Subject: Helping arm for the soldering bench

Hello,

We run a small web shop for hobby electronics and supply a few maker clubs. Our customers solder alone and need a third hand. We want to sell a modular helping arm: a jointed arm on a bench base with a gripper at its end, all set by hand. We expect 100 kits a year.

The arm should reach at least 220 mm from its lowest bending joint to the gripper's tips and hold 100 g there. People lean on these things, so each bending joint should hold 0.5 N m. These joints must lock dead straight and square to either side, with no more than 20 degrees between holding positions. The arm must also swivel on its base and stop anywhere, holding 0.2 N m. We want an add-on that lets the hand roll about the arm's length in the same way.

The gripper should open to 25 mm and squeeze with 30 N, without chewing up wires that are still warm from the iron. Rooms reach 35 °C.

The base is fixed with two ISO 7049 ST4.2 pan-head screws, which the owner supplies. With everything that sticks out of it, it should fit in 85 x 85 mm of bench. Clubs have several benches, so the arm must lift off one base and go onto another without tools. Arm and base together should stay under 150 g.

Owners will rebuild it. Please include enough to lengthen the arm by at least 140 mm for lighter work, and some spares for what gets lost. We will publish the drawings, so a club should be able to replace any broken piece with the equipment it normally has.

A kit may cost us 25 euros to make, and we can put no more than 300 euros into tooling. How it is made, and by whom, is up to you.

Regards

## Design

**1. What the shoulder has to hold**

The arm is worst when it lies level. The 100 g load at 245 mm gives 0.245 N m. A gripper of about 38 g at 193 mm adds 0.07 N m, and links and screws add 0.03 N m. That makes 0.35 N m, so the asked 0.5 N m leaves room for a knock. The swivel and the roll need 0.2 N m at any angle.

**2. Two equal links instead of balls or one long bar**

Ball joints would aim the hand freely. But a 15 mm ball holding 0.35 N m by friction at 0.3 needs about 155 N of squeeze, which is more than fingers give a small plastic screw. One long link saves a hinge but cannot bring the hand in close. I take two links of 80 mm between eyes and an 85 mm gripper, 245 mm in all. Two more links in the kit add 160 mm.

Every link has a wheel at one end and a matching pocket at the other, so further links fit in between. Successive links face opposite ways.

**3. Printing, because of the tooling money**

Even one simple mould at 3,000 euros would add 30 euros to each of a year's 100 kits. Filament printing needs no tooling, and clubs can do it. All pieces except the rubber pads are PLA. PETG stands more heat, but PLA is stiffer and prints small teeth more crisply. PLA softens near 55 °C, which is acceptable in a 35 °C room but not against the iron.

No piece may need support material. Lying round holes therefore get 45 degree roofs with a short bridge, and each piece gets a flat face for the bed.

**4. Hinges that hold by teeth**

A finger torque of 0.3 N m on a 10 mm screw gives about 68 N (0.3 N m / 4.4 mm, friction 0.3). Two plain ears clamped like that hold 68 N x 0.3 x 9 mm = 0.18 N m, so they would slip. The teeth must carry the moment.

- To lock both straight and square, the number of teeth must divide by four. Sixteen gives 22.5 degree steps, which is too coarse. Twenty gives 18 degrees, and larger teeth than twenty-four would.
- The wheel is 20.6 mm across and 3.2 mm high, in a 21 mm pocket. The ears are 24 mm across and 6 mm thick.
- The teeth are half cones with 35 degree flanks. They wedge while 0.4 mm is still open under the wheel and between the rims, so tightening removes the play.
- At 0.5 N m the flanks push the ears apart with about 35 N (50 N at 10 mm radius x tan 35°), against the screw's 68 N.
- Backing the screw off by 2.4 mm, or 1.2 turns, frees the teeth. The shank is then the pivot.

A link's full-thickness body starts 13.6 mm from the eye. It clears the next 12 mm ear radius by 1.6 mm at a right angle. The shoulder sits 13.6 mm above the collar for the same reason.

**5. Light links**

The link's body is 24 x 12 mm. A 46.8 x 17 mm window with two 2.4 mm braces takes out about 8 cm³ and leaves 3.5 mm chords. At 0.5 N m each chord carries 24 N (0.5 N m / 20.5 mm), or 0.6 MPa.

**6. A swivel that stops anywhere and lifts out**

Teeth would bring steps, and a screw on a plain round foot would not hold it down. Instead a radial 8 mm screw with a 45 degree cone bears on the lower flank of a groove round the turret's foot. It presses the foot down onto the floor and across into a V seat, which takes out the rocking.

Two fingers give about 35 N (0.1 N m / 2.8 mm). The V alone then holds 0.3 x 1.41 x 35 N x 15.8 mm = 0.23 N m. The tip stands 2.8 mm inside the foot's surface, so a little over 1.4 turns frees the arm for another base.

The turret is printed upright and solid, because its ear bends across the layers. The back of the ear spreads 2.4 mm toward the foot.

**7. A screw gripper on a flat bar**

A printed spring clip would creep and lose its grip. A screw holds at any opening.

- The fixed jaw carries a 16 x 7.6 mm bar, 55 mm long. The sliding jaw's 20 mm block stays fully on it up to 33 mm between the pads.
- The screw lies beside the bar, not between bar and fingers, which keeps the throat open. The price is a 10 mm offset that also bends the bar.
- At 30 N the finger's 44 mm lever presses the block on the bar. With friction at 0.3 from that lever and from the offset, the screw must pull about 99 N ((30 + 39) / 0.7). Both bendings together put about 11 MPa on the bar, along its layers.
- That asks about 0.48 N m at the nut (99 N x 4.85 mm, for thread and bearing face). A round 20.6 mm knob gets the thumbscrews' 0.3 N m, which gives only 19 N of grip. So the nut has two wings, 35 mm across, for 0.51 N m at the same finger force (0.3 N m x 35 / 20.6). They slope away from the jaw and leave the bearing face at 20.6 mm, as a wider one would drag more.
- Bar and screw stand 34 mm from the wrist's eye. At 29.5 mm the wings would just reach a link folded square there; at 34 mm they clear it by 4.5 mm. This costs as much throat depth and leaves 39 mm from the tips to the block.
- The screw has two flats. It prints lying down, with strands along the pull, and cannot turn in the jaw. A snap-in key ties it there.
- The pads are 1 mm EPDM, laser-cut and glued, and bear a warm wire. The sliding pad toes in by 1.5 degrees, since the grip cocks the jaw in its play.

**8. The roll add-on**

A socket with a pocket ear and a rotor with a wheel ear fit between two links, or between a link and the gripper. They add 50.5 mm. A separate axle lets the rotor print flat. A flat and a glued cross pin fix the axle in the rotor, and its sunk head keeps the rotor on when the lock is out.

The lock works as on the base. At 35 N the V gives 0.09 N m, the end face 0.09 and the tip 0.09, about 0.27 N m together. A 0.5 N m bending moment puts at most about 6 MPa on the axle's 9.4 mm neck.

**Making**

- On their flat backs: links, jaws, socket and rotor. Chords, fingers and bar then run along the layers.
- Upright: base, turret, thumbscrews, lock screws, nut and axle.
- On their sides: gripper screw, key and cross pin.
- Fine layers for upright threads, lying threaded holes and teeth.
- Bought: EPDM sheet and cyanoacrylate. The owner supplies the bench screws. There are no cables.

**Assembly and service**

1. Clean the first-layer edges and run each screw through its thread.
2. Screw down the base, drop in the turret and run in the lock screw.
3. Fit the lower link and its thumbscrew, then the upper link and its thumbscrew from the other side.
4. Glue a pad to the sliding jaw, push in the gripper screw and snap in the key.
5. Glue the other pad to the fixed jaw, lower the sliding jaw over the bar and run on the nut.
6. Fit the gripper to the wrist.
7. For the add-on, pass the axle through the socket, glue on the rotor, glue in the pin and fit the short lock screw.

Any hinge comes apart with one thumbscrew. With the sliding jaw off its bar, tweezers release the key from behind.

**Check against the brief**

- Reach 220 mm: met, 245 mm. With the arm dead level the gripper would meet the bench, unless it hangs over the edge; one step up it clears and still reaches about 230 mm out.
- 100 g at full reach and 0.5 N m a hinge: met by calculation, with friction and finger torque to be tested. With the roll add-on the shoulder sees about 0.46 N m. With both extra links the load must be lighter.
- Straight, square, 20 degrees at most: met, 18 degrees. One shoulder step still moves the tips about 77 mm, so fine placing relies on the other joints.
- Swivel and roll 0.2 N m: about 0.23 and 0.27 N m calculated; to be tested.
- Opening 25 mm: met, about 33 mm.
- Grip 30 N: about 32 N calculated at an ordinary finger twist on the nut's wings (30 N x 0.51 / 0.48). It rests on friction at 0.3 and on the finger force, both to be tested. That is at the pads' middle. At the very tips the lever is 51 mm and the same sum gives only about 29 N, a miss: the wings must span 37 mm instead of 35 mm, for which their 4.5 mm of clearance leaves room.
- Warm wires and 35 °C: to be tested. PLA creeps under steady load, so screws are tightened by finger only, and the iron must stay off the fingers. Even finger-tight, the swivel, the roll and the grip lose force with time. What is left after hours at 35 °C has to be measured; if it falls short, the locks and the nut need larger grips (the roll's also a longer socket, as its knob clears the rotor by only 0.7 mm) or regular retightening.
- Bench space 85 x 85 mm: met, 73 x 74 mm with the lock's knob.
- Bench screws: met, 4.5 mm holes with 8.6 mm head seats.
- Moves without tools: met.
- Under 150 g: about 119 g estimated; to be weighed.
- Extra 140 mm and spares: met, 160 mm, and five thumbscrews beyond the three in use. Two of them go with the extra links and one with the roll add-on, which leaves two.
- Replaceable by a club: met for all printed pieces; the pads can be cut by hand.
- 25 euros a kit: not costed, so still open; filament, printing hours, pads and labour must be priced before release. Printing without supports and having no bought mechanism serve it. Tooling is nil.

The weak spot under a sideways knock is the 2.8 mm floor of the hinge pockets. Its stress under a leaning hand isn't worked out yet; that sum must come first, and a thicker floor if it fails.

design.py (build123d, millimetres) builds the pieces and their assembly, and ends with product, the parts list, where each made piece names the folder of its shop programs. Its other words: bodies: what moves as one, the first standing still; joins: how the copies of a body hold; joints: a tree, each at 0 in the pose drawn; after: joints that move first; holds_by: the pair that keeps a setting, or hand, or load; lifted: off the floor for this move; stops: copies that meet at the end of a range; order: each copy with the way it comes from, and how far; show: about six seconds of the product at work; stands: false if it is held, hung or bolted down; mounted: what a wall, door or bench holds; comes_out: pulls right out; beside: lies by the product; carries: the load of its use; yearly: how many are made in a year; spec: the ratings, loads, sizes and flows of such a product; turn: leaves its place by turning; drives: what moves each axis; tools: tool points with their payload.

FILE: design.py
"""A modular helping arm: a printed kit of links, thumbscrews, a swivel base and a screw gripper."""

from collections import namedtuple
from functools import cache
from math import ceil, cos, radians, sin, tan

from build123d import *


# Printed fits
PLAY = 0.2  # a side, taken off the shaft
GLUE_GAP = 0.1  # a side
EDGE = 0.4  # chamfer on bed edges and lead-ins
FLANK = 35  # of threads and teeth: prints without drooping
ROOF_ROOM = 0.2  # over a lying hole, for its bridge to sag into

# Printed threads. crest: the flat on the nut's thread; ease: taken off each of the screw's flanks, along the axis, besides PLAY
Thread = namedtuple("Thread", "d pitch depth crest ease")
HINGE_THREAD = Thread(10, 2, 0.85, 0.45, 0.1)  # 0.2 clear at crest and flank; it carries the clamp, not the moment
LOCK_THREAD = HINGE_THREAD._replace(d=8)
JAW_THREAD = Thread(12, 2, 1, 0.33, 0)  # with two flats, and eased by the gripper's print settings

# Ear, the same on all modules: a notched wheel that turns in a toothed pocket, and wedges on its conical teeth
EAR_D = 24
EAR_T = 6
EAR_ROOM = 13.6  # from an eye to the body behind it
EAR_GAP = 0.4  # left between the rims and under the wheel, so that the screw clamps through the teeth alone
STACK = 2 * EAR_T + EAR_GAP
TEETH = 20
STEP = 360 / TEETH
POCKET_D = 21
POCKET_DEPTH = 3.2
WHEEL_D = POCKET_D - 2 * PLAY
WHEEL_H = POCKET_DEPTH
TOOTH_D = 4  # at the pocket's floor; the teeth are half cones against its wall
TOOTH_H = 2.6
BORE_D = 10.2

# Link
LINK_L = 80
LINK_T = 2 * EAR_T
WINDOW_L = 46.8
WINDOW_W = 17
BRACE_T = 2.4
BRACE_ANGLE = 45
BRACE_X = 12.9  # from the link's middle to the brace's

# Knobs; their flutes are (count, diameter, depth)
KNOB_D = 20.6
KNOB_L = 16.4
NUT_L = 15
WING_SPAN = 35  # across the gripper nut's two wings, so that fingers reach the full grip
WING_T = 7  # covers the flutes at the wings' roots
FLUTES = (16, 2.4, 0.7)
KNOB_EDGE = 2
LOCK_KNOB_D = 11.6
LOCK_KNOB_L = 9
LOCK_FLUTES = (12, 1.6, 0.4)
LOCK_KNOB_EDGE = 1
FLUTE_RUNOUT = 1

# Swivel locks: the screw's cone bears on one flank of a groove round the foot, and so presses it onto its end face and into a V seat
LOCK_TIP_D = 3.4
FOOT_BITE = 2.8  # how deep the tip stands in the turret's groove
AXLE_BITE = 1  # and in the axle's
TIP_ROOM = 0.6  # at the groove's floor, and twice that at its idle flank, as the screw gives way in its thread
VEE_RELIEF = 0.5  # between the seat's two flats
LOCK_GAP = 1.2  # under the knob when the cone first bears

# Base and turret
FLANGE_D = 62
FLANGE_T = 3.6
COLLAR_D = 48
COLLAR_H = 18.6
BASE_EDGE = 1.2
COLLAR_EDGE = 2
SOCKET_D = 32
FLOOR_T = 2.4
LUG_W = 13
LUG_REACH = 36.5
LUG_ROOT = 21
LUG_ROOT_H = 15
BENCH_HOLES = 59
BENCH_HOLE_D = 4.5  # for ISO 7049 ST4.2 pan-head screws
BENCH_SEAT_D = 8.6
LOCK_Z = 10
BOSS_D = 14
BOSS_FOOT = 10  # carries the boss's underside
BOSS_REACH = 32.4
ROOT_R = 1.2  # where an ear leaves the turret's foot or the rotor's head, across the layers
ROOT_SLOPE = (2.4, 8)  # across and high: the back of the turret's ear spreads toward its foot
FOOT_H = COLLAR_H - FLOOR_T
SHOULDER_Z = COLLAR_H + EAR_ROOM

# Gripper: x runs toward the wrist, y along the bar, z up from the fixed jaw's back
BAR_X = -34  # keeps the nut's wings clear of a link folded at the wrist
BLOCK_W = 24
BLOCK_H = 20
BLOCK_T = 22.6
BLOCK_R = 4
BLOCK_TOP = 6
EAR_SLOPE = 3
SLEEVE_WALL = 5
SLEEVE_CHAMFER = 1.6
SLEEVE_R = 3  # blends the chamfer into the side
BAR_W = 16
BAR_T = 7.6
BAR_BEVEL = (2.6, 1.9)  # across and deep; wide, so that the sleeve's roof is a short bridge
BAR_TOP = 61
GUIDE_PLAY = 0.1  # at each edge of the bar, 0.22 as printed: the grip cocks the sleeve by 1.3 degrees
TOE = 1.5  # of the sliding jaw's pad, so that the tips meet first and the grip lays the pads flat
TIP_X = -85.3
TIP_H = 3.2
FINGER_T = 7
FINGER_BLEND = 4
FINGER_HEEL = 2  # flat beside the block, before the finger's back slopes
RELIEF_L = 18
RELIEF_DEPTH = 3
PAD_L = 15
PAD_T = 1  # stands proud, so that the pads meet before the blocks do, even with the sleeve cocked in its play
SCREW_Z = 13.8
SCREW_T = 7.6
SCREW_L = 90
SCREW_THREAD_L = 52
KEY_W = 10.6  # of its window
KEY_H = 8.2
KEY_Y = 11.2  # above the sliding jaw's face
KEY_SLOT_W = 5.8  # through the screw
KEY_WALL = 1.6  # face and cheeks
LEG_T = 1.2
BARB = 0.8  # catches behind the screw
BARB_L = 1.6
RELEASE_D = 8  # hole behind the key

# Roll adapter: x runs from the pocket ear to the rotor
ADAPTER_X = 14.5
ADAPTER_L = 13  # keeps the rotor 0.7 clear of the lock's knob
ADAPTER_H = 26
AXLE_D = 13
AXLE_HEAD_D = 15  # sunk in the socket's back, so that the rotor stays on with the lock screw out
AXLE_RIM = 0.8  # from the socket's back to the head's cone
AXLE_FLOAT = 0.4
PEG_L = 5.6  # the axle's end in the rotor
PEG_FLAT = 5.2  # from its axis
PIN_T = 2
PIN_W = 5
PIN_L = 22
HEAD_T = 7
HEAD_EDGE = 1
ROTOR_EAR = 16  # from the head to the eye

SHOULDER = 2 * STEP
ELBOW = 2 * STEP
WRIST = 2 * STEP
OPENING = 15.8  # between the pads' heels
ROLL = 126

FLAT_LINK = (-109.3, -58.2, 180)
EDGE_LINK = (-186.9, -35.8, -5.7)
SCREW_ROW = (-161.4, -7.3, -1)
SCREW_SPACING = 32
TIPPED_SCREWS = ((-148.1, -93.8, 150), (-126.5, -108.5, -83))
TIPPED = 26.5
ADAPTER_AT = (-77.2, 0.9, -87)

BLOCK_FRONT, BLOCK_BACK = BAR_X - BLOCK_W / 2, BAR_X + BLOCK_W / 2
BLOCK_GAP = OPENING + 2 * PAD_T
PAD_X = TIP_X + PAD_L / 2
KEY_HEAD_L = BLOCK_T - SCREW_Z - SCREW_T / 2
CLOSING = OPENING - PAD_L * sin(radians(TOE))
LOCK_L = BOSS_REACH + LOCK_GAP - (SOCKET_D / 2 - PLAY - FOOT_BITE)
SHORT_LOCK_L = EAR_D / 2 + LOCK_GAP - (AXLE_D / 2 - PLAY - AXLE_BITE)
UP = (Align.CENTER, Align.CENTER, Align.MIN)
DOWN = (Align.CENTER, Align.CENTER, Align.MAX)


def root_radius(thread, play=0.0):
    return thread.d / 2 - thread.depth - play


@cache
def threaded_rod(thread, length, play=0.0, ease=0.0):
    """A right-hand thread along z, with a crest on +x at z = 0. It runs on past z = 0 and z = length."""
    pitch = thread.pitch
    root, crest, turns = root_radius(thread, play), thread.d / 2 - play, ceil(length / pitch)
    out = crest + pitch / 40
    narrow = thread.crest / 2 + ease
    wide = narrow + (out - root) * tan(radians(FLANK))
    with BuildPart() as groove:
        with BuildLine() as path:
            Helix(pitch, pitch, root)
        with BuildSketch(Plane.XZ):
            Polygon((root, -narrow), (out, -wide), (out, wide), (root, narrow), align=None)
        sweep(path=path.line, is_frenet=True)
    with BuildPart() as rod:
        with Locations((0, 0, -pitch / 3)):
            Cylinder(crest, length + 2 * pitch / 3, rotation=(0, 0, 100), align=UP)
        with Locations(*[(0, 0, (turn + 0.5) * pitch) for turn in range(-2, turns + 1)]):
            add(groove.part, mode=Mode.SUBTRACT)
    return rod.part


@cache
def shank(thread, length, tip_d=None):
    """A male thread from z = 0, with a 45 degree point."""
    outer = thread.d / 2
    tip = tip_d / 2 if tip_d else root_radius(thread, PLAY) - 0.1
    with BuildPart() as part:
        with BuildSketch(Plane.XZ):
            Polygon((0, 0), (outer, 0), (outer, length - outer + tip), (tip, length), (0, length), align=None)
        revolve(axis=Axis.Z)
        add(threaded_rod(thread, length, PLAY, thread.ease), mode=Mode.INTERSECT)
    return part.part


@cache
def tapped_hole(thread, length, both_ends=True):
    """The room of a female thread from z = 0 to length, countersunk at z = 0 or at both ends."""
    mouth, core = thread.d / 2 + 0.1, root_radius(thread) - 0.1
    with BuildPart() as room:
        add(threaded_rod(thread, length))
        Cone(mouth, core, mouth - core, align=UP)
        if both_ends:
            with Locations((0, 0, length)):
                Cone(core, mouth, mouth - core, align=DOWN)
    return room.part


def roof(r):
    """The top of a lying hole, toward +x: two 45 degree slopes and a short bridge, in place of a round arch."""
    with BuildSketch() as section:
        Rectangle(r, r, rotation=-45, align=Align.MIN)
        split(bisect_by=Plane.YZ.offset(r + ROOF_ROOM), keep=Keep.BOTTOM)
    return section.sketch


def lying_thread(thread, length, both_ends=True):
    """The room of a female thread that is printed lying, +x up: no thread hangs from its roof."""
    with BuildPart() as room:
        with BuildSketch():
            add(roof(thread.d / 2 + PLAY))
        extrude(amount=length)
        add(tapped_hole(thread, length, both_ends))
    return room.part


def vee_seat(d, heading):
    """The section of a swivel's bore, with two flats at right angles on the side toward heading."""
    with BuildSketch() as section:
        Rectangle(d / 2, d / 2, rotation=heading - 45, align=Align.MIN)
        Circle(d / 2 + VEE_RELIEF, mode=Mode.INTERSECT)
        Circle(d / 2)
    return section.sketch


def lock_groove(d, z, bite):
    """The outline of the groove in a swivel's foot, for a lock screw at z whose cone bears on the lower flank."""
    r, half = d / 2 - PLAY, LOCK_TIP_D / 2
    floor = r - bite - TIP_ROOM
    return [(r, z - half - bite), (floor, z - half + TIP_ROOM), (floor, z + half + TIP_ROOM), (r, z + half + bite + 2 * TIP_ROOM)]


def knob(d, length, edge, flutes):
    """A fluted grip under z = 0."""
    count, flute_d, depth = flutes
    with BuildPart() as flute:
        with BuildSketch(Plane.XZ):
            SlotOverall(length - edge - FLUTE_RUNOUT, flute_d, rotation=90)
            split(bisect_by=Plane.YZ)
        revolve(axis=Axis.Z)
    with BuildPart() as grip:
        Cylinder(d / 2, length, align=DOWN)
        chamfer(grip.edges().sort_by(Axis.Z)[0], edge)
        with Locations((0, 0, (edge - FLUTE_RUNOUT - length) / 2)), PolarLocations((d + flute_d) / 2 - depth, count, 180 / count):
            add(flute.part, mode=Mode.SUBTRACT)
    return grip.part


def tooth():
    """A tooth on z = 0, and the notch that it wedges in."""
    with BuildPart() as cone:
        Cone(TOOTH_D / 2, TOOTH_D / 2 - TOOTH_H * tan(radians(FLANK)), TOOTH_H, align=UP)
    return cone.part


@cache
def wheel():
    """The notched wheel of an ear whose back is z = 0."""
    with BuildPart() as part:
        with Locations((0, 0, EAR_T)):
            Cylinder(WHEEL_D / 2, WHEEL_H, align=UP)
        with Locations(Location((0, 0, EAR_T + WHEEL_H + EAR_GAP), (180, 0, 0))), PolarLocations(POCKET_D / 2, TEETH):
            add(tooth(), mode=Mode.SUBTRACT)
    return part.part


@cache
def pocket():
    """The room that a toothed pocket and its plain bore take out of an ear whose back is z = 0."""
    floor, bore, rim = EAR_T - POCKET_DEPTH, BORE_D / 2, POCKET_D / 2
    with BuildPart() as room:
        with BuildSketch(Plane.XZ):
            Polygon((0, 0), (bore + EDGE, 0), (bore, EDGE), (bore, floor), (rim, floor), (rim, EAR_T - EDGE), (rim + EDGE, EAR_T), (0, EAR_T), align=None)
        revolve(axis=Axis.Z)
        with Locations((0, 0, floor)), PolarLocations(rim, TEETH):
            add(tooth(), mode=Mode.SUBTRACT)
    return room.part


def make_link():
    """Pocket eye at the origin, wheel eye on +x, flat back on z = 0."""
    middle = Plane.XY.shift_origin((LINK_L / 2, 0, 0))
    with BuildPart() as link:
        with BuildSketch(middle):
            SlotCenterToCenter(LINK_L, EAR_D)
        extrude(amount=EAR_T)
        with BuildSketch(middle):
            Rectangle(LINK_L - 2 * EAR_ROOM, EAR_D)
        extrude(amount=LINK_T)
        chamfer(link.edges().group_by(Axis.Z)[0], EDGE)
        with BuildSketch(middle):
            Rectangle(WINDOW_L, WINDOW_W)
            for side in (-1, 1):
                with Locations((side * BRACE_X, 0)):
                    Rectangle(WINDOW_L, BRACE_T, rotation=side * BRACE_ANGLE, mode=Mode.SUBTRACT)
        extrude(amount=LINK_T, mode=Mode.SUBTRACT)
        add(pocket(), mode=Mode.SUBTRACT)
        with Locations((LINK_L, 0)):
            add(wheel())
            add(tapped_hole(HINGE_THREAD, EAR_T + WHEEL_H), mode=Mode.SUBTRACT)
    return link.part


def make_thumbscrew():
    with BuildPart() as screw:
        add(knob(KNOB_D, KNOB_L, KNOB_EDGE, FLUTES))
        add(shank(HINGE_THREAD, STACK))
    return screw.part


def lock_screw(length):
    with BuildPart() as screw:
        add(knob(LOCK_KNOB_D, LOCK_KNOB_L, LOCK_KNOB_EDGE, LOCK_FLUTES))
        add(shank(LOCK_THREAD, length, LOCK_TIP_D))
    return screw.part


def make_lock_screw():
    return lock_screw(LOCK_L)


def make_short_lock_screw():
    return lock_screw(SHORT_LOCK_L)


BOSS_FACE = Plane((0, -BOSS_REACH, LOCK_Z), x_dir=(0, 0, 1), z_dir=(0, 1, 0))


def make_base():
    with BuildPart() as base:
        Cylinder(FLANGE_D / 2, FLANGE_T, align=UP)
        fillet(base.edges().sort_by(Axis.Z)[-1], BASE_EDGE)
        Cylinder(COLLAR_D / 2, COLLAR_H, align=UP)
        fillet(base.edges().sort_by(Axis.Z)[-1], COLLAR_EDGE)
        with BuildSketch(Plane.XZ):
            Polygon((0, 0), (LUG_REACH, 0), (LUG_REACH, FLANGE_T), (LUG_ROOT, LUG_ROOT_H), (0, LUG_ROOT_H), align=None)
            mirror(about=Plane.YZ)
        lugs = extrude(amount=LUG_W / 2, both=True, mode=Mode.PRIVATE)
        add(lugs.fillet(BASE_EDGE, lugs.edges().filter_by_position(Axis.Z, FLANGE_T, LUG_ROOT_H - 1).filter_by(Plane.XZ)))
        chamfer(base.faces().sort_by(Axis.Z)[0].edges(), EDGE)
        with BuildSketch(Plane.XZ):
            with Locations((0, LOCK_Z)):
                Circle(BOSS_D / 2)
            Rectangle(BOSS_FOOT, LOCK_Z, align=(Align.CENTER, Align.MIN))
        extrude(amount=BOSS_REACH)
        with BuildSketch(Plane.XY.offset(FLOOR_T)):  # blind socket
            add(vee_seat(SOCKET_D, 90))
        extrude(amount=FOOT_H, mode=Mode.SUBTRACT)
        with Locations((0, 0, COLLAR_H)):
            Cone(SOCKET_D / 2 - BASE_EDGE, SOCKET_D / 2 + BASE_EDGE, 2 * BASE_EDGE, align=DOWN, mode=Mode.SUBTRACT)
            with GridLocations(BENCH_HOLES, 0, 2, 1):
                CounterBoreHole(BENCH_HOLE_D / 2, BENCH_SEAT_D / 2, COLLAR_H - FLANGE_T - EDGE)
        with Locations(BOSS_FACE):
            add(lying_thread(LOCK_THREAD, LOCK_L, both_ends=False), mode=Mode.SUBTRACT)
    return base.part


def make_turret():
    """A grooved foot on z = 0, and an upright ear with its wheel toward +y."""
    r, eye = SOCKET_D / 2 - PLAY, FOOT_H + EAR_ROOM
    back = Plane((0, -EAR_T, eye), x_dir=(0, 0, 1), z_dir=(0, 1, 0))
    low, run, toe = eye - WHEEL_D / 2, WHEEL_H + PLAY, -EAR_T - ROOT_SLOPE[0]
    with BuildPart() as turret:
        with BuildSketch(Plane.XZ):
            Polygon((0, 0), (r - EDGE, 0), (r, EDGE), *lock_groove(SOCKET_D, LOCK_Z - FLOOR_T, FOOT_BITE), (r, FOOT_H), (0, FOOT_H), align=None)
        revolve(axis=Axis.Z)
        with BuildSketch(back):
            Circle(EAR_D / 2)
            Rectangle(EAR_ROOM, EAR_D, align=(Align.MAX, Align.CENTER))
        extrude(amount=EAR_T)
        with BuildSketch(Plane.YZ):
            Polygon((toe, FOOT_H), (-EAR_T, FOOT_H), (-EAR_T, FOOT_H + ROOT_SLOPE[1]), align=None)
        extrude(amount=EAR_D / 2, both=True)
        fillet(turret.edges().filter_by(Axis.X).group_by(Axis.Z)[0], ROOT_R)
        with Locations(back):
            add(wheel())
        with BuildSketch(Plane.YZ):  # the wheel's underside slopes, so that it prints without support
            Polygon((0, low), (run, low), (run, low + run), align=None)
        extrude(amount=EAR_D / 2, both=True, mode=Mode.SUBTRACT)
        with Locations(back):
            add(lying_thread(HINGE_THREAD, EAR_T + WHEEL_H), mode=Mode.SUBTRACT)
    return turret.part


def jaw(back):
    """A block with its finger. Its face is y = 0; it lies above that, and has its back at z = back."""
    pad_end = TIP_X + PAD_L
    with BuildPart() as part:
        with BuildSketch(Plane.XZ) as plan:
            Polygon((TIP_X, back), (BLOCK_BACK, back), (BLOCK_BACK, BLOCK_T), (BLOCK_FRONT, BLOCK_T), (BLOCK_FRONT, FINGER_T), (TIP_X, FINGER_T), align=None)
            fillet(plan.vertices().group_by(Axis.Y)[-1], BLOCK_R)
            fillet(plan.vertices().sort_by_distance((BLOCK_FRONT, FINGER_T, 0))[0], FINGER_BLEND)
            if back:
                chamfer(plan.vertices().sort_by_distance((BLOCK_BACK, back, 0))[0], SLEEVE_CHAMFER)
                fillet(plan.vertices().sort_by_distance((BLOCK_BACK, back + SLEEVE_CHAMFER, 0))[0], SLEEVE_R)
        extrude(amount=-BLOCK_H)
        with BuildSketch(Plane.XY.offset(back)):
            Polygon((TIP_X, TIP_H), (BLOCK_FRONT - FINGER_HEEL, BLOCK_H), (TIP_X, BLOCK_H), align=None)
            with BuildLine():
                ThreePointArc((pad_end, 0), (pad_end + RELIEF_L / 2, RELIEF_DEPTH), (pad_end + RELIEF_L, 0))
                Line((pad_end + RELIEF_L, 0), (pad_end, 0))
            make_face()
        extrude(amount=BLOCK_T - back, mode=Mode.SUBTRACT)
    return part.part


def bar_section(grow=0.0):
    quarter = [(BAR_W / 2, BAR_T / 2 - BAR_BEVEL[1]), (BAR_W / 2 - BAR_BEVEL[0], BAR_T / 2)]
    with BuildSketch() as section:
        with Locations((BAR_X, BAR_T / 2)):
            Polygon(*quarter, *[(-x, y) for x, y in quarter[::-1]], *[(-x, -y) for x, y in quarter], *[(x, -y) for x, y in quarter[::-1]], align=None)
        if grow:
            offset(amount=grow, kind=Kind.INTERSECTION)
            with Locations((BAR_X, BAR_T / 2)):
                Rectangle(BAR_W + 2 * (grow - PLAY + GUIDE_PLAY), BLOCK_T, mode=Mode.INTERSECT)
    return section.sketch


def screw_section(grow=0.0):
    with BuildSketch() as section:
        with Locations((BAR_X, SCREW_Z)):
            Circle(JAW_THREAD.d / 2 - PLAY + grow)
            Rectangle(BLOCK_W, SCREW_T + 2 * grow, mode=Mode.INTERSECT)
    return section.sketch


def passage(section, play):
    """The room for a bar or screw through a jaw's block, with a lead-in at y = 0."""
    with BuildPart() as room:
        for y, grow in ((0, play + EDGE), (EDGE, play), (BLOCK_H, play)):
            with BuildSketch(Plane.XZ.offset(-y)):
                add(section(grow))
        loft(ruled=True)
    return room.part


def make_fixed_jaw():
    """Wrist eye at the origin, flat back on z = 0."""
    with BuildPart() as part:
        add(jaw(0))
        add(passage(screw_section, 1.5 * PLAY), mode=Mode.SUBTRACT)
        mirror(about=Plane.XZ.offset(-BLOCK_TOP / 2), mode=Mode.REPLACE)
        with BuildSketch():
            Circle(EAR_D / 2)
            Polygon((BLOCK_BACK, -EAR_D / 2), (0, -EAR_D / 2), (0, EAR_D / 2), (BLOCK_BACK + EAR_SLOPE, EAR_D / 2), (BLOCK_BACK, BLOCK_TOP), align=None)
        extrude(amount=EAR_T)
        with BuildSketch(Plane.XZ.offset(-BLOCK_TOP)):
            add(bar_section())
        extrude(amount=BLOCK_TOP - BAR_TOP)
        chamfer(part.edges().group_by(Axis.Y)[-1], EDGE)
        add(pocket(), mode=Mode.SUBTRACT)
    return part.part


def make_sliding_jaw():
    with BuildPart() as part:
        add(jaw(-SLEEVE_WALL))
        with BuildSketch(Plane.XY.offset(FINGER_T)):  # the pad's seat toes in
            Polygon((TIP_X, 0), (TIP_X, -PAD_L * tan(radians(TOE))), (TIP_X + PAD_L, 0), align=None)
        extrude(amount=-FINGER_T - SLEEVE_WALL)
        add(passage(bar_section, PLAY), mode=Mode.SUBTRACT)
        add(passage(screw_section, PLAY), mode=Mode.SUBTRACT)
        with BuildSketch(Plane.XY.offset(BLOCK_T)):
            with Locations((BAR_X, KEY_Y)):
                Rectangle(KEY_W, KEY_H)
        extrude(amount=SCREW_Z - BLOCK_T, mode=Mode.SUBTRACT)
        with BuildSketch(Plane.XY.offset(SCREW_Z)):  # the key's tips bear in the web between the passages
            with Locations((BAR_X, KEY_Y)):
                Rectangle(JAW_THREAD.d - 2 * PLAY, KEY_H)
        extrude(amount=BAR_T / 2 - SCREW_Z, mode=Mode.SUBTRACT)
        with Locations((BAR_X, KEY_Y, 0)):  # with the jaw off its bar, tweezers pinch the key's barbs from here
            Hole(RELEASE_D / 2, SLEEVE_WALL)
    return part.part


def make_gripper_screw():
    """Its top at the origin, its thread toward +z, its flats square to y."""
    plain = SCREW_L - SCREW_THREAD_L
    with BuildPart() as screw:
        with Locations((0, 0, plain)):
            add(shank(JAW_THREAD, SCREW_THREAD_L))
        Cylinder(JAW_THREAD.d / 2 - PLAY, plain, align=UP)
        chamfer(screw.edges().sort_by(Axis.Z)[0], EDGE)
        Box(BLOCK_W, SCREW_T, SCREW_L, align=UP, mode=Mode.INTERSECT)
        with Locations((0, 0, BLOCK_H - KEY_Y)):  # slot for the key's legs
            Box(KEY_SLOT_W, SCREW_T, KEY_H, mode=Mode.SUBTRACT)
    return screw.part


def make_key():
    """Its face on z = 0: two cheeks stop on the screw's front flat, and two sprung legs snap behind its back flat."""
    cheek, leg, behind = KEY_W / 2 - PLAY, KEY_SLOT_W / 2 - PLAY, KEY_HEAD_L + SCREW_T + PLAY
    tip = behind + BARB_L
    with BuildPart() as key:
        with BuildSketch(Plane.XZ):
            Rectangle(cheek, KEY_WALL, align=Align.MIN)
            with Locations((cheek - KEY_WALL, 0)):
                Rectangle(KEY_WALL, KEY_HEAD_L, align=Align.MIN)
            Polygon((leg - LEG_T, 0), (leg, 0), (leg, behind), (leg + BARB, behind), (leg + BARB, behind + EDGE), (leg - PLAY, tip), (leg - LEG_T, tip), align=None)
            mirror(about=Plane.YZ)
        extrude(amount=KEY_H / 2 - PLAY, both=True)
    return key.part


def make_gripper_nut():
    """Its bearing face on z = 0. The wings slope away from that at 45 degrees, so that they neither rub nor need support."""
    slope = KNOB_D / 2 - FLUTE_RUNOUT
    with BuildPart() as nut:
        with BuildSketch():
            SlotOverall(WING_SPAN, WING_T)
        extrude(amount=-NUT_L)
        Cone(slope + NUT_L, slope, NUT_L, align=DOWN, mode=Mode.INTERSECT)
        add(knob(KNOB_D, NUT_L, KNOB_EDGE, FLUTES))
        with Locations(Rot(180, 0, 0)):
            add(tapped_hole(JAW_THREAD, NUT_L), mode=Mode.SUBTRACT)
    return nut.part


def make_pad():
    with BuildPart() as pad:
        Box(PAD_L, FINGER_T, PAD_T, align=UP)
    return pad.part


ADAPTER_AXIS = Plane((ADAPTER_X, 0, ADAPTER_H / 2), x_dir=(0, 0, 1), z_dir=(1, 0, 0))
ADAPTER_SIDE = Plane((ADAPTER_X + ADAPTER_L / 2, -EAR_D / 2, ADAPTER_H / 2), x_dir=(0, 0, 1), z_dir=(0, 1, 0))


def make_adapter_socket():
    """Pocket eye at the origin, flat back on z = 0."""
    sink = AXLE_HEAD_D / 2 + AXLE_RIM + AXLE_FLOAT
    with BuildPart() as part:
        with BuildSketch():
            Circle(EAR_D / 2)
            Rectangle(ADAPTER_X, EAR_D, align=(Align.MIN, Align.CENTER))
        extrude(amount=EAR_T)
        with Locations((ADAPTER_X + ADAPTER_L / 2, 0)):
            Box(ADAPTER_L, EAR_D, ADAPTER_H, align=UP)
        chamfer(part.edges().group_by(Axis.Z)[0], EDGE)
        add(pocket(), mode=Mode.SUBTRACT)
        with BuildSketch(ADAPTER_AXIS):  # the bore, with its V seat and its roof
            add(vee_seat(AXLE_D, -90))
            add(roof(AXLE_D / 2))
        extrude(amount=ADAPTER_L, mode=Mode.SUBTRACT)
        with Locations(ADAPTER_AXIS):  # countersunk for the axle's head
            Cone(sink, AXLE_D / 2 - PLAY, sink - AXLE_D / 2 + PLAY, align=UP, mode=Mode.SUBTRACT)
        with Locations(ADAPTER_SIDE):
            add(lying_thread(LOCK_THREAD, SHORT_LOCK_L, both_ends=False), mode=Mode.SUBTRACT)
    return part.part


def make_adapter_rotor():
    """Wheel eye at the origin, flat back on z = 0, its round head on -x."""
    face = Plane((-ROTOR_EAR - HEAD_T, 0, EAR_D / 2), x_dir=(0, 0, 1), z_dir=(1, 0, 0))
    seat, flat = AXLE_D / 2 - PLAY + GLUE_GAP, PEG_FLAT + GLUE_GAP
    with BuildPart() as rotor:
        with BuildSketch(face):
            Circle(EAR_D / 2)
            Rectangle(EAR_D / 2, EAR_D, align=(Align.MAX, Align.CENTER))
        extrude(amount=HEAD_T)
        fillet(rotor.faces().sort_by(Axis.X)[-1].edges().filter_by(Axis.Y, reverse=True), HEAD_EDGE)
        with BuildSketch():
            Circle(EAR_D / 2)
            Rectangle(ROTOR_EAR + HEAD_EDGE, EAR_D, align=(Align.MAX, Align.CENTER))
        extrude(amount=EAR_T)
        with BuildSketch(Plane.XZ):
            Polygon((-ROTOR_EAR + ROOT_R, EAR_T), (-ROTOR_EAR - HEAD_EDGE, EAR_T + ROOT_R + HEAD_EDGE), (-ROTOR_EAR - HEAD_EDGE, EAR_T), align=None)
        extrude(amount=EAR_D / 2, both=True)
        chamfer(rotor.edges().group_by(Axis.Z)[0], EDGE)
        with BuildSketch(face):  # blind seat for the axle, which its flat floor clocks
            Circle(seat)
            add(roof(seat))
            split(bisect_by=Plane.YZ.offset(-flat))
        extrude(amount=PEG_L, mode=Mode.SUBTRACT)
        with Locations(face):
            Cone(seat + EDGE, flat - PLAY, seat + EDGE - flat + PLAY, align=UP, mode=Mode.SUBTRACT)
        with Locations((face.origin.X + PEG_L / 2, 0)):  # slot for the cross pin, from the back
            Box(PIN_T + 2 * GLUE_GAP, PIN_W + 2 * GLUE_GAP, PIN_L, align=UP, mode=Mode.SUBTRACT)
        add(wheel())
        add(tapped_hole(HINGE_THREAD, EAR_T + WHEEL_H), mode=Mode.SUBTRACT)
    return rotor.part


def make_axle():
    """The adapter's axle, along z from the socket's back. It is a piece of its own so that the rotor prints flat."""
    r, head, end = AXLE_D / 2 - PLAY, AXLE_HEAD_D / 2, ADAPTER_L + PEG_L
    with BuildPart() as axle:
        with BuildSketch(Plane.XZ):
            Polygon((0, PLAY), (head, PLAY), (head, AXLE_RIM), (r, AXLE_RIM + head - r), *lock_groove(AXLE_D, ADAPTER_L / 2, AXLE_BITE), (r, end), (0, end), align=None)
        revolve(axis=Axis.Z)
        with BuildSketch(Plane.XZ):
            Polygon((-r, ADAPTER_L - r + PEG_FLAT), (-PEG_FLAT, ADAPTER_L), (-PEG_FLAT, end), (-r, end), align=None)
            with Locations((-r - PLAY, 0)):  # a flat on the head passes over the socket's ear
                Rectangle(head - r, ADAPTER_L, align=(Align.MAX, Align.MIN))
        extrude(amount=head, both=True, mode=Mode.SUBTRACT)
        chamfer(axle.edges().group_by(Axis.Z)[-1], EDGE)
        with Locations((0, 0, ADAPTER_L + PEG_L / 2)):
            Box(AXLE_D, PIN_W + 2 * GLUE_GAP, PIN_T + 2 * GLUE_GAP, mode=Mode.SUBTRACT)
    return axle.part


def make_cross_pin():
    """Through the rotor's head and the axle, along x from the rotor's back."""
    with BuildPart() as pin:
        Box(PIN_L, PIN_W, PIN_T, align=(Align.MIN, Align.CENTER, Align.CENTER))
        chamfer(pin.faces().sort_by(Axis.X)[-1].edges(), EDGE)
    return pin.part


def along(start, angle, length):
    """From start, leaning forward from upright by angle."""
    return start + Vector(-sin(radians(angle)), 0, cos(radians(angle))) * length


def ear_frame(at, angle, face):
    """On the back of an ear at a hinge: x leans forward by angle, and the teeth look along face * y."""
    return Plane(at + Vector(0, (EAR_GAP - face * STACK) / 2, 0), x_dir=along(Vector(), angle, 1), z_dir=(0, face, 0)).location


def on_bench(x, y, heading):
    return Location((x, y, 0), heading)


def seated(thread, advance, load=-1):
    """A screw or nut that stands advance along its thread, its flanks bearing under a load along load * z."""
    backlash = PLAY * tan(radians(FLANK)) + thread.ease
    return Pos(0, 0, advance) * Rot(0, 0, 360 * (advance - load * backlash) / thread.pitch)


shoulder_at = Vector(0, 0, SHOULDER_Z)
elbow_at = along(shoulder_at, SHOULDER, LINK_L)
wrist_at = along(elbow_at, SHOULDER + ELBOW, LINK_L)
gripper = ear_frame(wrist_at, SHOULDER + ELBOW + WRIST + 180, -1)
slider = gripper * Pos(0, BLOCK_TOP + BLOCK_GAP, 0)
jaw_screw = slider * Location((BAR_X, BLOCK_H, SCREW_Z), (90, 0, 0))
nut_along = 2 * BLOCK_H + BLOCK_GAP - (SCREW_L - SCREW_THREAD_L)
adapter = on_bench(*ADAPTER_AT)
axle = adapter * ADAPTER_AXIS.location * Rot(0, 0, ROLL)
tightened = Pos(0, 0, STACK) * seated(HINGE_THREAD, -STACK)
tipped = Pos(0, 0, KNOB_D / 2 * cos(radians(TIPPED))) * Rot(-90 - TIPPED, 0, 0)

if __name__ == "__main__":
    link, thumbscrew, pad = make_link(), make_thumbscrew(), make_pad()
    assembly = Compound(children=[
        Location() * make_base(),  # Base-1
        Pos(0, 0, FLOOR_T) * make_turret(),  # Turret-1
        BOSS_FACE.location * seated(LOCK_THREAD, -LOCK_GAP) * make_lock_screw(),  # Lock screw-1
        ear_frame(shoulder_at, SHOULDER, -1) * link,  # Link-1
        ear_frame(elbow_at, SHOULDER + ELBOW, 1) * link,  # Link-2
        ear_frame(shoulder_at, 0, -1) * tightened * thumbscrew,  # Thumbscrew-1
        ear_frame(elbow_at, SHOULDER, 1) * tightened * thumbscrew,  # Thumbscrew-2
        ear_frame(wrist_at, SHOULDER + ELBOW, -1) * tightened * thumbscrew,  # Thumbscrew-3
        gripper * make_fixed_jaw(),  # Fixed jaw-1
        slider * make_sliding_jaw(),  # Sliding jaw-1
        jaw_screw * make_gripper_screw(),  # Gripper screw-1
        slider * Location((BAR_X, KEY_Y, BLOCK_T), (180, 0, 0)) * make_key(),  # Key-1
        jaw_screw * Pos(0, 0, SCREW_L - SCREW_THREAD_L) * seated(JAW_THREAD, nut_along, 1) * Rot(180, 0, 0) * make_gripper_nut(),  # Gripper nut-1
        gripper * Location((PAD_X, BLOCK_TOP, FINGER_T / 2), (-90, 0, 0)) * pad,  # Pad-1
        slider * Location((TIP_X + PAD_L, 0, FINGER_T / 2), TOE) * Location((-PAD_L / 2, 0, 0), (90, 0, 0)) * pad,  # Pad-2
        on_bench(*FLAT_LINK) * link,  # Link-3
        on_bench(*EDGE_LINK) * Location((0, 0, EAR_D / 2), (-90, 0, 0)) * link,  # Link-4
        *[on_bench(*SCREW_ROW) * Pos(k * SCREW_SPACING, 0, KNOB_L) * thumbscrew for k in (-1, 0, 1)],  # Thumbscrew
        *[on_bench(*place) * tipped * thumbscrew for place in TIPPED_SCREWS],  # Thumbscrew
        adapter * make_adapter_socket(),  # Adapter socket-1
        axle * make_axle(),  # Axle-1
        axle * Location((-EAR_D / 2, 0, ADAPTER_L + HEAD_T + ROTOR_EAR), (0, 90, 180)) * make_adapter_rotor(),  # Adapter rotor-1
        axle * Pos(-EAR_D / 2, 0, ADAPTER_L + PEG_L / 2) * make_cross_pin(),  # Cross pin-1
        adapter * ADAPTER_SIDE.location * seated(LOCK_THREAD, -LOCK_GAP) * make_short_lock_screw(),  # Short lock screw-1
    ])

ORANGE, BLACK = "#f26a22 plastic", "#1c1c1e plastic"
FAR, NEAR, ABOVE = [0, 1, 0], [0, -1, 0], [0, 0, 1]
bar_way = gripper.y_axis.direction
nut_at = (gripper * Pos(BAR_X, BLOCK_TOP - BLOCK_H, SCREW_Z)).position
tips_at = (gripper * Pos(PAD_X, BLOCK_TOP + PAD_T, FINGER_T / 2)).position
roll_axis = (adapter * ADAPTER_AXIS.location).z_axis
roll_lock_axis = (adapter * ADAPTER_SIDE.location).z_axis
rotor_eye_at = (axle * Pos(EAR_T - EAR_D / 2, 0, ADAPTER_L + HEAD_T + ROTOR_EAR)).position

SWING = 97  # each way from straight, until a link's body meets the other ear
SHOULDER_SWING = 93  # just short of where the link meets the collar; with the elbow bent down, the bench comes first
LIFT = TOOTH_H - EAR_GAP + PLAY  # parts the teeth; the screw's shank is then the pivot
RELEASE = 360 * LIFT / HINGE_THREAD.pitch
UNLOCK = 90
ASIDE = {"swivel lock": UNLOCK, "swivel": -60}
JAW_OUT = SCREW_L - 2 * BLOCK_H - BLOCK_GAP  # until the screw leaves the nut; the nut is fully on up to 33 between the pads
NUT_SHUT, NUT_OFF = (360 * travel / JAW_THREAD.pitch for travel in (-CLOSING, JAW_OUT))
HINGES = ("shoulder", "elbow", "wrist")
SPARES = ["Link-3", "Link-4", *[f"Thumbscrew-{k}" for k in range(4, 9)]]
PAYLOAD = 0.1  # kg
HOLDING = 0.5  # N m at each hinge
SWIVEL_HOLDING = 0.2  # N m at the swivel and the roll
GRIP = 30  # N


def printed(finish, *names):
    return {name: {"folder": name.lower().replace(" ", "_"), "material": "PLA", "finish": finish} for name in names}


def screw_joint(name, on, at, out, thread, engaged):
    return {"name": name, "type": "screw", "on": on, "moves": name, "at": at, "axis": out, "pitch": thread.pitch,
            "range": [0, round(360 * engaged / thread.pitch)], "comes_out": True}


def toothed_hinge(name, on, moves, at, out, straight, swing, ears):
    """The ears' teeth hold the angle, in steps, and the thumbscrew wedges them free of play; backed off, it lets the pocket ear lift and swing."""
    return {"name": name, "type": "turn-slide", "on": on, "moves": moves, "at": at, "axis": out,
            "range": {"slide": [0, LIFT], "turn": [straight - swing, straight + swing]},
            "after": {**ASIDE, f"{name} screw": RELEASE, f"{name}.slide": LIFT}, "holds_by": ears}


def screwed(copy, at, out, thread, travel):
    return {"put": [copy], "from": out, "travel": travel, "lead": thread.pitch, "at": at}


product = {
    "name": "Modular helping arm",
    "yearly": 100,
    "pieces": {
        **printed(ORANGE, "Turret", "Link", "Fixed jaw", "Sliding jaw", "Adapter socket", "Adapter rotor", "Axle", "Cross pin"),
        **printed(BLACK, "Base", "Lock screw", "Thumbscrew", "Gripper screw", "Key", "Gripper nut", "Short lock screw"),
        "Pad": {"folder": "pad", "material": "rubber EPDM", "finish": "#a8322d rubber"},
    },
    "bodies": {
        "base": ["Base-1"],
        "swivel lock": ["Lock screw-1"],
        "turret": ["Turret-1"],
        "shoulder screw": ["Thumbscrew-1"],
        "lower link": ["Link-1"],
        "elbow screw": ["Thumbscrew-2"],
        "upper link": ["Link-2"],
        "wrist screw": ["Thumbscrew-3"],
        "gripper": ["Fixed jaw-1", "Pad-1"],
        "sliding jaw": ["Sliding jaw-1", "Gripper screw-1", "Key-1", "Pad-2"],
        "nut": ["Gripper nut-1"],
        "adapter rotor": ["Adapter rotor-1", "Axle-1", "Cross pin-1"],
        "roll lock": ["Short lock screw-1"],
    },
    "joins": [
        ["Pad-1", "Fixed jaw-1", "glue"],  # cyanoacrylate; the grip presses the bond shut
        ["Pad-2", "Sliding jaw-1", "glue"],
        ["Key-1", "Gripper screw-1", "snap"],  # the key's ends stand in the sliding jaw, and shut the screw in
        ["Axle-1", "Adapter rotor-1", "glue"],  # cyanoacrylate fills the play; flat and cross pin carry torque and pull
        ["Cross pin-1", "Adapter rotor-1", "glue"],
    ],
    "joints": [
        screw_joint("swivel lock", "base", BOSS_FACE.origin, NEAR, LOCK_THREAD, LOCK_L - LOCK_GAP),
        {"name": "swivel", "type": "hinge", "on": "base", "moves": "turret", "at": [0, 0, FLOOR_T], "axis": ABOVE,
         "after": {"swivel lock": UNLOCK}, "holds_by": ["Lock screw-1", "Turret-1"]},
        screw_joint("shoulder screw", "turret", shoulder_at, FAR, HINGE_THREAD, EAR_T + WHEEL_H),
        toothed_hinge("shoulder", "turret", "lower link", shoulder_at, FAR, SHOULDER, SHOULDER_SWING, ["Link-1", "Turret-1"]),
        screw_joint("elbow screw", "lower link", elbow_at, NEAR, HINGE_THREAD, EAR_T + WHEEL_H),
        toothed_hinge("elbow", "lower link", "upper link", elbow_at, NEAR, -ELBOW, SWING, ["Link-2", "Link-1"]),
        screw_joint("wrist screw", "upper link", wrist_at, FAR, HINGE_THREAD, EAR_T + WHEEL_H),
        toothed_hinge("wrist", "upper link", "gripper", wrist_at, FAR, WRIST, SWING, ["Fixed jaw-1", "Link-2"]),
        # The nut bears under the fixed jaw and draws the sliding jaw shut, one pitch a turn; the thread locks itself.
        # There is no spring: with the nut slack, the jaw is lifted by hand and sinks back onto the work.
        # With the nut right off, the jaw lifts on past this range and off its bar
        {"name": "jaw", "type": "slide", "on": "gripper", "moves": "sliding jaw", "at": nut_at, "axis": bar_way,
         "range": [-CLOSING, JAW_OUT], "after": {"nut": NUT_OFF}, "comes_out": True, "holds_by": "posed"},
        {"name": "nut", "type": "screw", "on": "sliding jaw", "moves": "nut", "at": nut_at, "axis": -bar_way, "pitch": JAW_THREAD.pitch,
         "range": [NUT_SHUT, NUT_OFF], "after": {**ASIDE, "jaw": -CLOSING}, "comes_out": True},
        screw_joint("roll lock", "base", roll_lock_axis.position, -roll_lock_axis.direction, LOCK_THREAD, SHORT_LOCK_L - LOCK_GAP),
        {"name": "roll", "type": "hinge", "on": "base", "moves": "adapter rotor", "at": roll_axis.position, "axis": roll_axis.direction,
         "after": {"roll lock": UNLOCK}, "lifted": True, "holds_by": ["Short lock screw-1", "Axle-1"]},
    ],
    "stops": [
        {"joint": "jaw", "at": -CLOSING, "between": ["Pad-2", "Pad-1"]},
        {"joint": "nut", "at": NUT_SHUT, "between": ["Gripper nut-1", "Fixed jaw-1"]},
    ],
    "order": [
        {"put": ["Base-1"]},
        {"put": ["Turret-1"], "from": ABOVE, "travel": 20},
        screwed("Lock screw-1", BOSS_FACE.origin, NEAR, LOCK_THREAD, 21),
        {"put": ["Link-1"], "from": FAR, "travel": 15},
        screwed("Thumbscrew-1", shoulder_at, FAR, HINGE_THREAD, 13),
        {"put": ["Link-2"], "from": NEAR, "travel": 15},
        screwed("Thumbscrew-2", elbow_at, NEAR, HINGE_THREAD, 13),
        {"group": "sliding jaw", "steps": [
            {"put": ["Sliding jaw-1"]},
            {"put": ["Pad-2"], "from": -bar_way, "travel": 10},
            {"put": ["Gripper screw-1"], "from": -bar_way, "travel": 22},
            {"put": ["Key-1"], "from": NEAR, "travel": 16}]},
        {"group": "gripper", "steps": [
            {"put": ["Fixed jaw-1"]},
            {"put": ["Pad-1"], "from": bar_way, "travel": 10},
            {"put": ["@sliding jaw"], "from": bar_way, "travel": 110},
            screwed("Gripper nut-1", nut_at, -bar_way, JAW_THREAD, 35)]},
        {"put": ["@gripper"], "from": FAR, "travel": 40},
        screwed("Thumbscrew-3", wrist_at, FAR, HINGE_THREAD, 13),
        {"put": ["Adapter socket-1"], "from": ABOVE, "travel": 30},
        {"put": ["Axle-1"], "from": -roll_axis.direction, "travel": 20, "turn": {"at": roll_axis.position, "axis": roll_axis.direction, "angle": -ROLL}},
        {"put": ["Adapter rotor-1"], "from": roll_axis.direction, "travel": 8},
        {"put": ["Cross pin-1"], "from": -axle.x_axis.direction, "travel": 24},
        screwed("Short lock screw-1", roll_lock_axis.position, -roll_lock_axis.direction, LOCK_THREAD, 9),
        *[{"put": [spare], "from": ABOVE, "travel": 30} for spare in SPARES],
    ],
    "show": [
        {"move": {"swivel lock": UNLOCK, **{f"{hinge} screw": RELEASE for hinge in HINGES}}, "seconds": 0.6},
        {"move": {f"{hinge}.slide": LIFT for hinge in HINGES}, "seconds": 0.2},
        {"move": {"swivel": -40, "shoulder.turn": 4 * STEP, "elbow.turn": 2 * STEP, "wrist.turn": -STEP}, "seconds": 1.4},
        {"move": {"swivel": 45, "shoulder.turn": STEP, "elbow.turn": 3 * STEP, "wrist.turn": 3 * STEP}, "seconds": 1.4},
        {"move": {f"{hinge}.slide": 0 for hinge in HINGES}, "seconds": 0.2},
        {"move": {"swivel lock": 0, **{f"{hinge} screw": 0 for hinge in HINGES}}, "seconds": 0.6},
        {"move": {"nut": NUT_SHUT, "jaw": -CLOSING}, "seconds": 1.8},
    ],
    "drives": [],  # every axis is set by hand: no motor, cable, board or supply
    "tools": [{"on": "Fixed jaw-1", "at": tips_at, "payload_kg": PAYLOAD}],
    "carries": [{"on": ["Pad-1"], "newtons": 10 * PAYLOAD}],
    "stands": False,
    "mounted": ["Base-1"],  # screwed to the bench through its two lugs; the two screws are the user's own, and are not drawn
    "beside": [*SPARES, "Adapter socket-1", "Adapter rotor-1", "Axle-1", "Cross pin-1", "Short lock screw-1"],
    "spec": {
        "grams": 119,
        "loads": [
            *[{"joint": f"{hinge}.turn", "newton_metres": HOLDING} for hinge in HINGES],
            *[{"joint": joint, "newton_metres": SWIVEL_HOLDING} for joint in ("swivel", "roll")],
            {"on": "Adapter rotor-1", "newtons": 1000 * HOLDING / (HEAD_T + ROTOR_EAR), "way": [0, 0, -1], "at": rotor_eye_at},  # a hinge's moment on the axle
            {"joint": "jaw", "newtons": GRIP},
        ],
    },
}
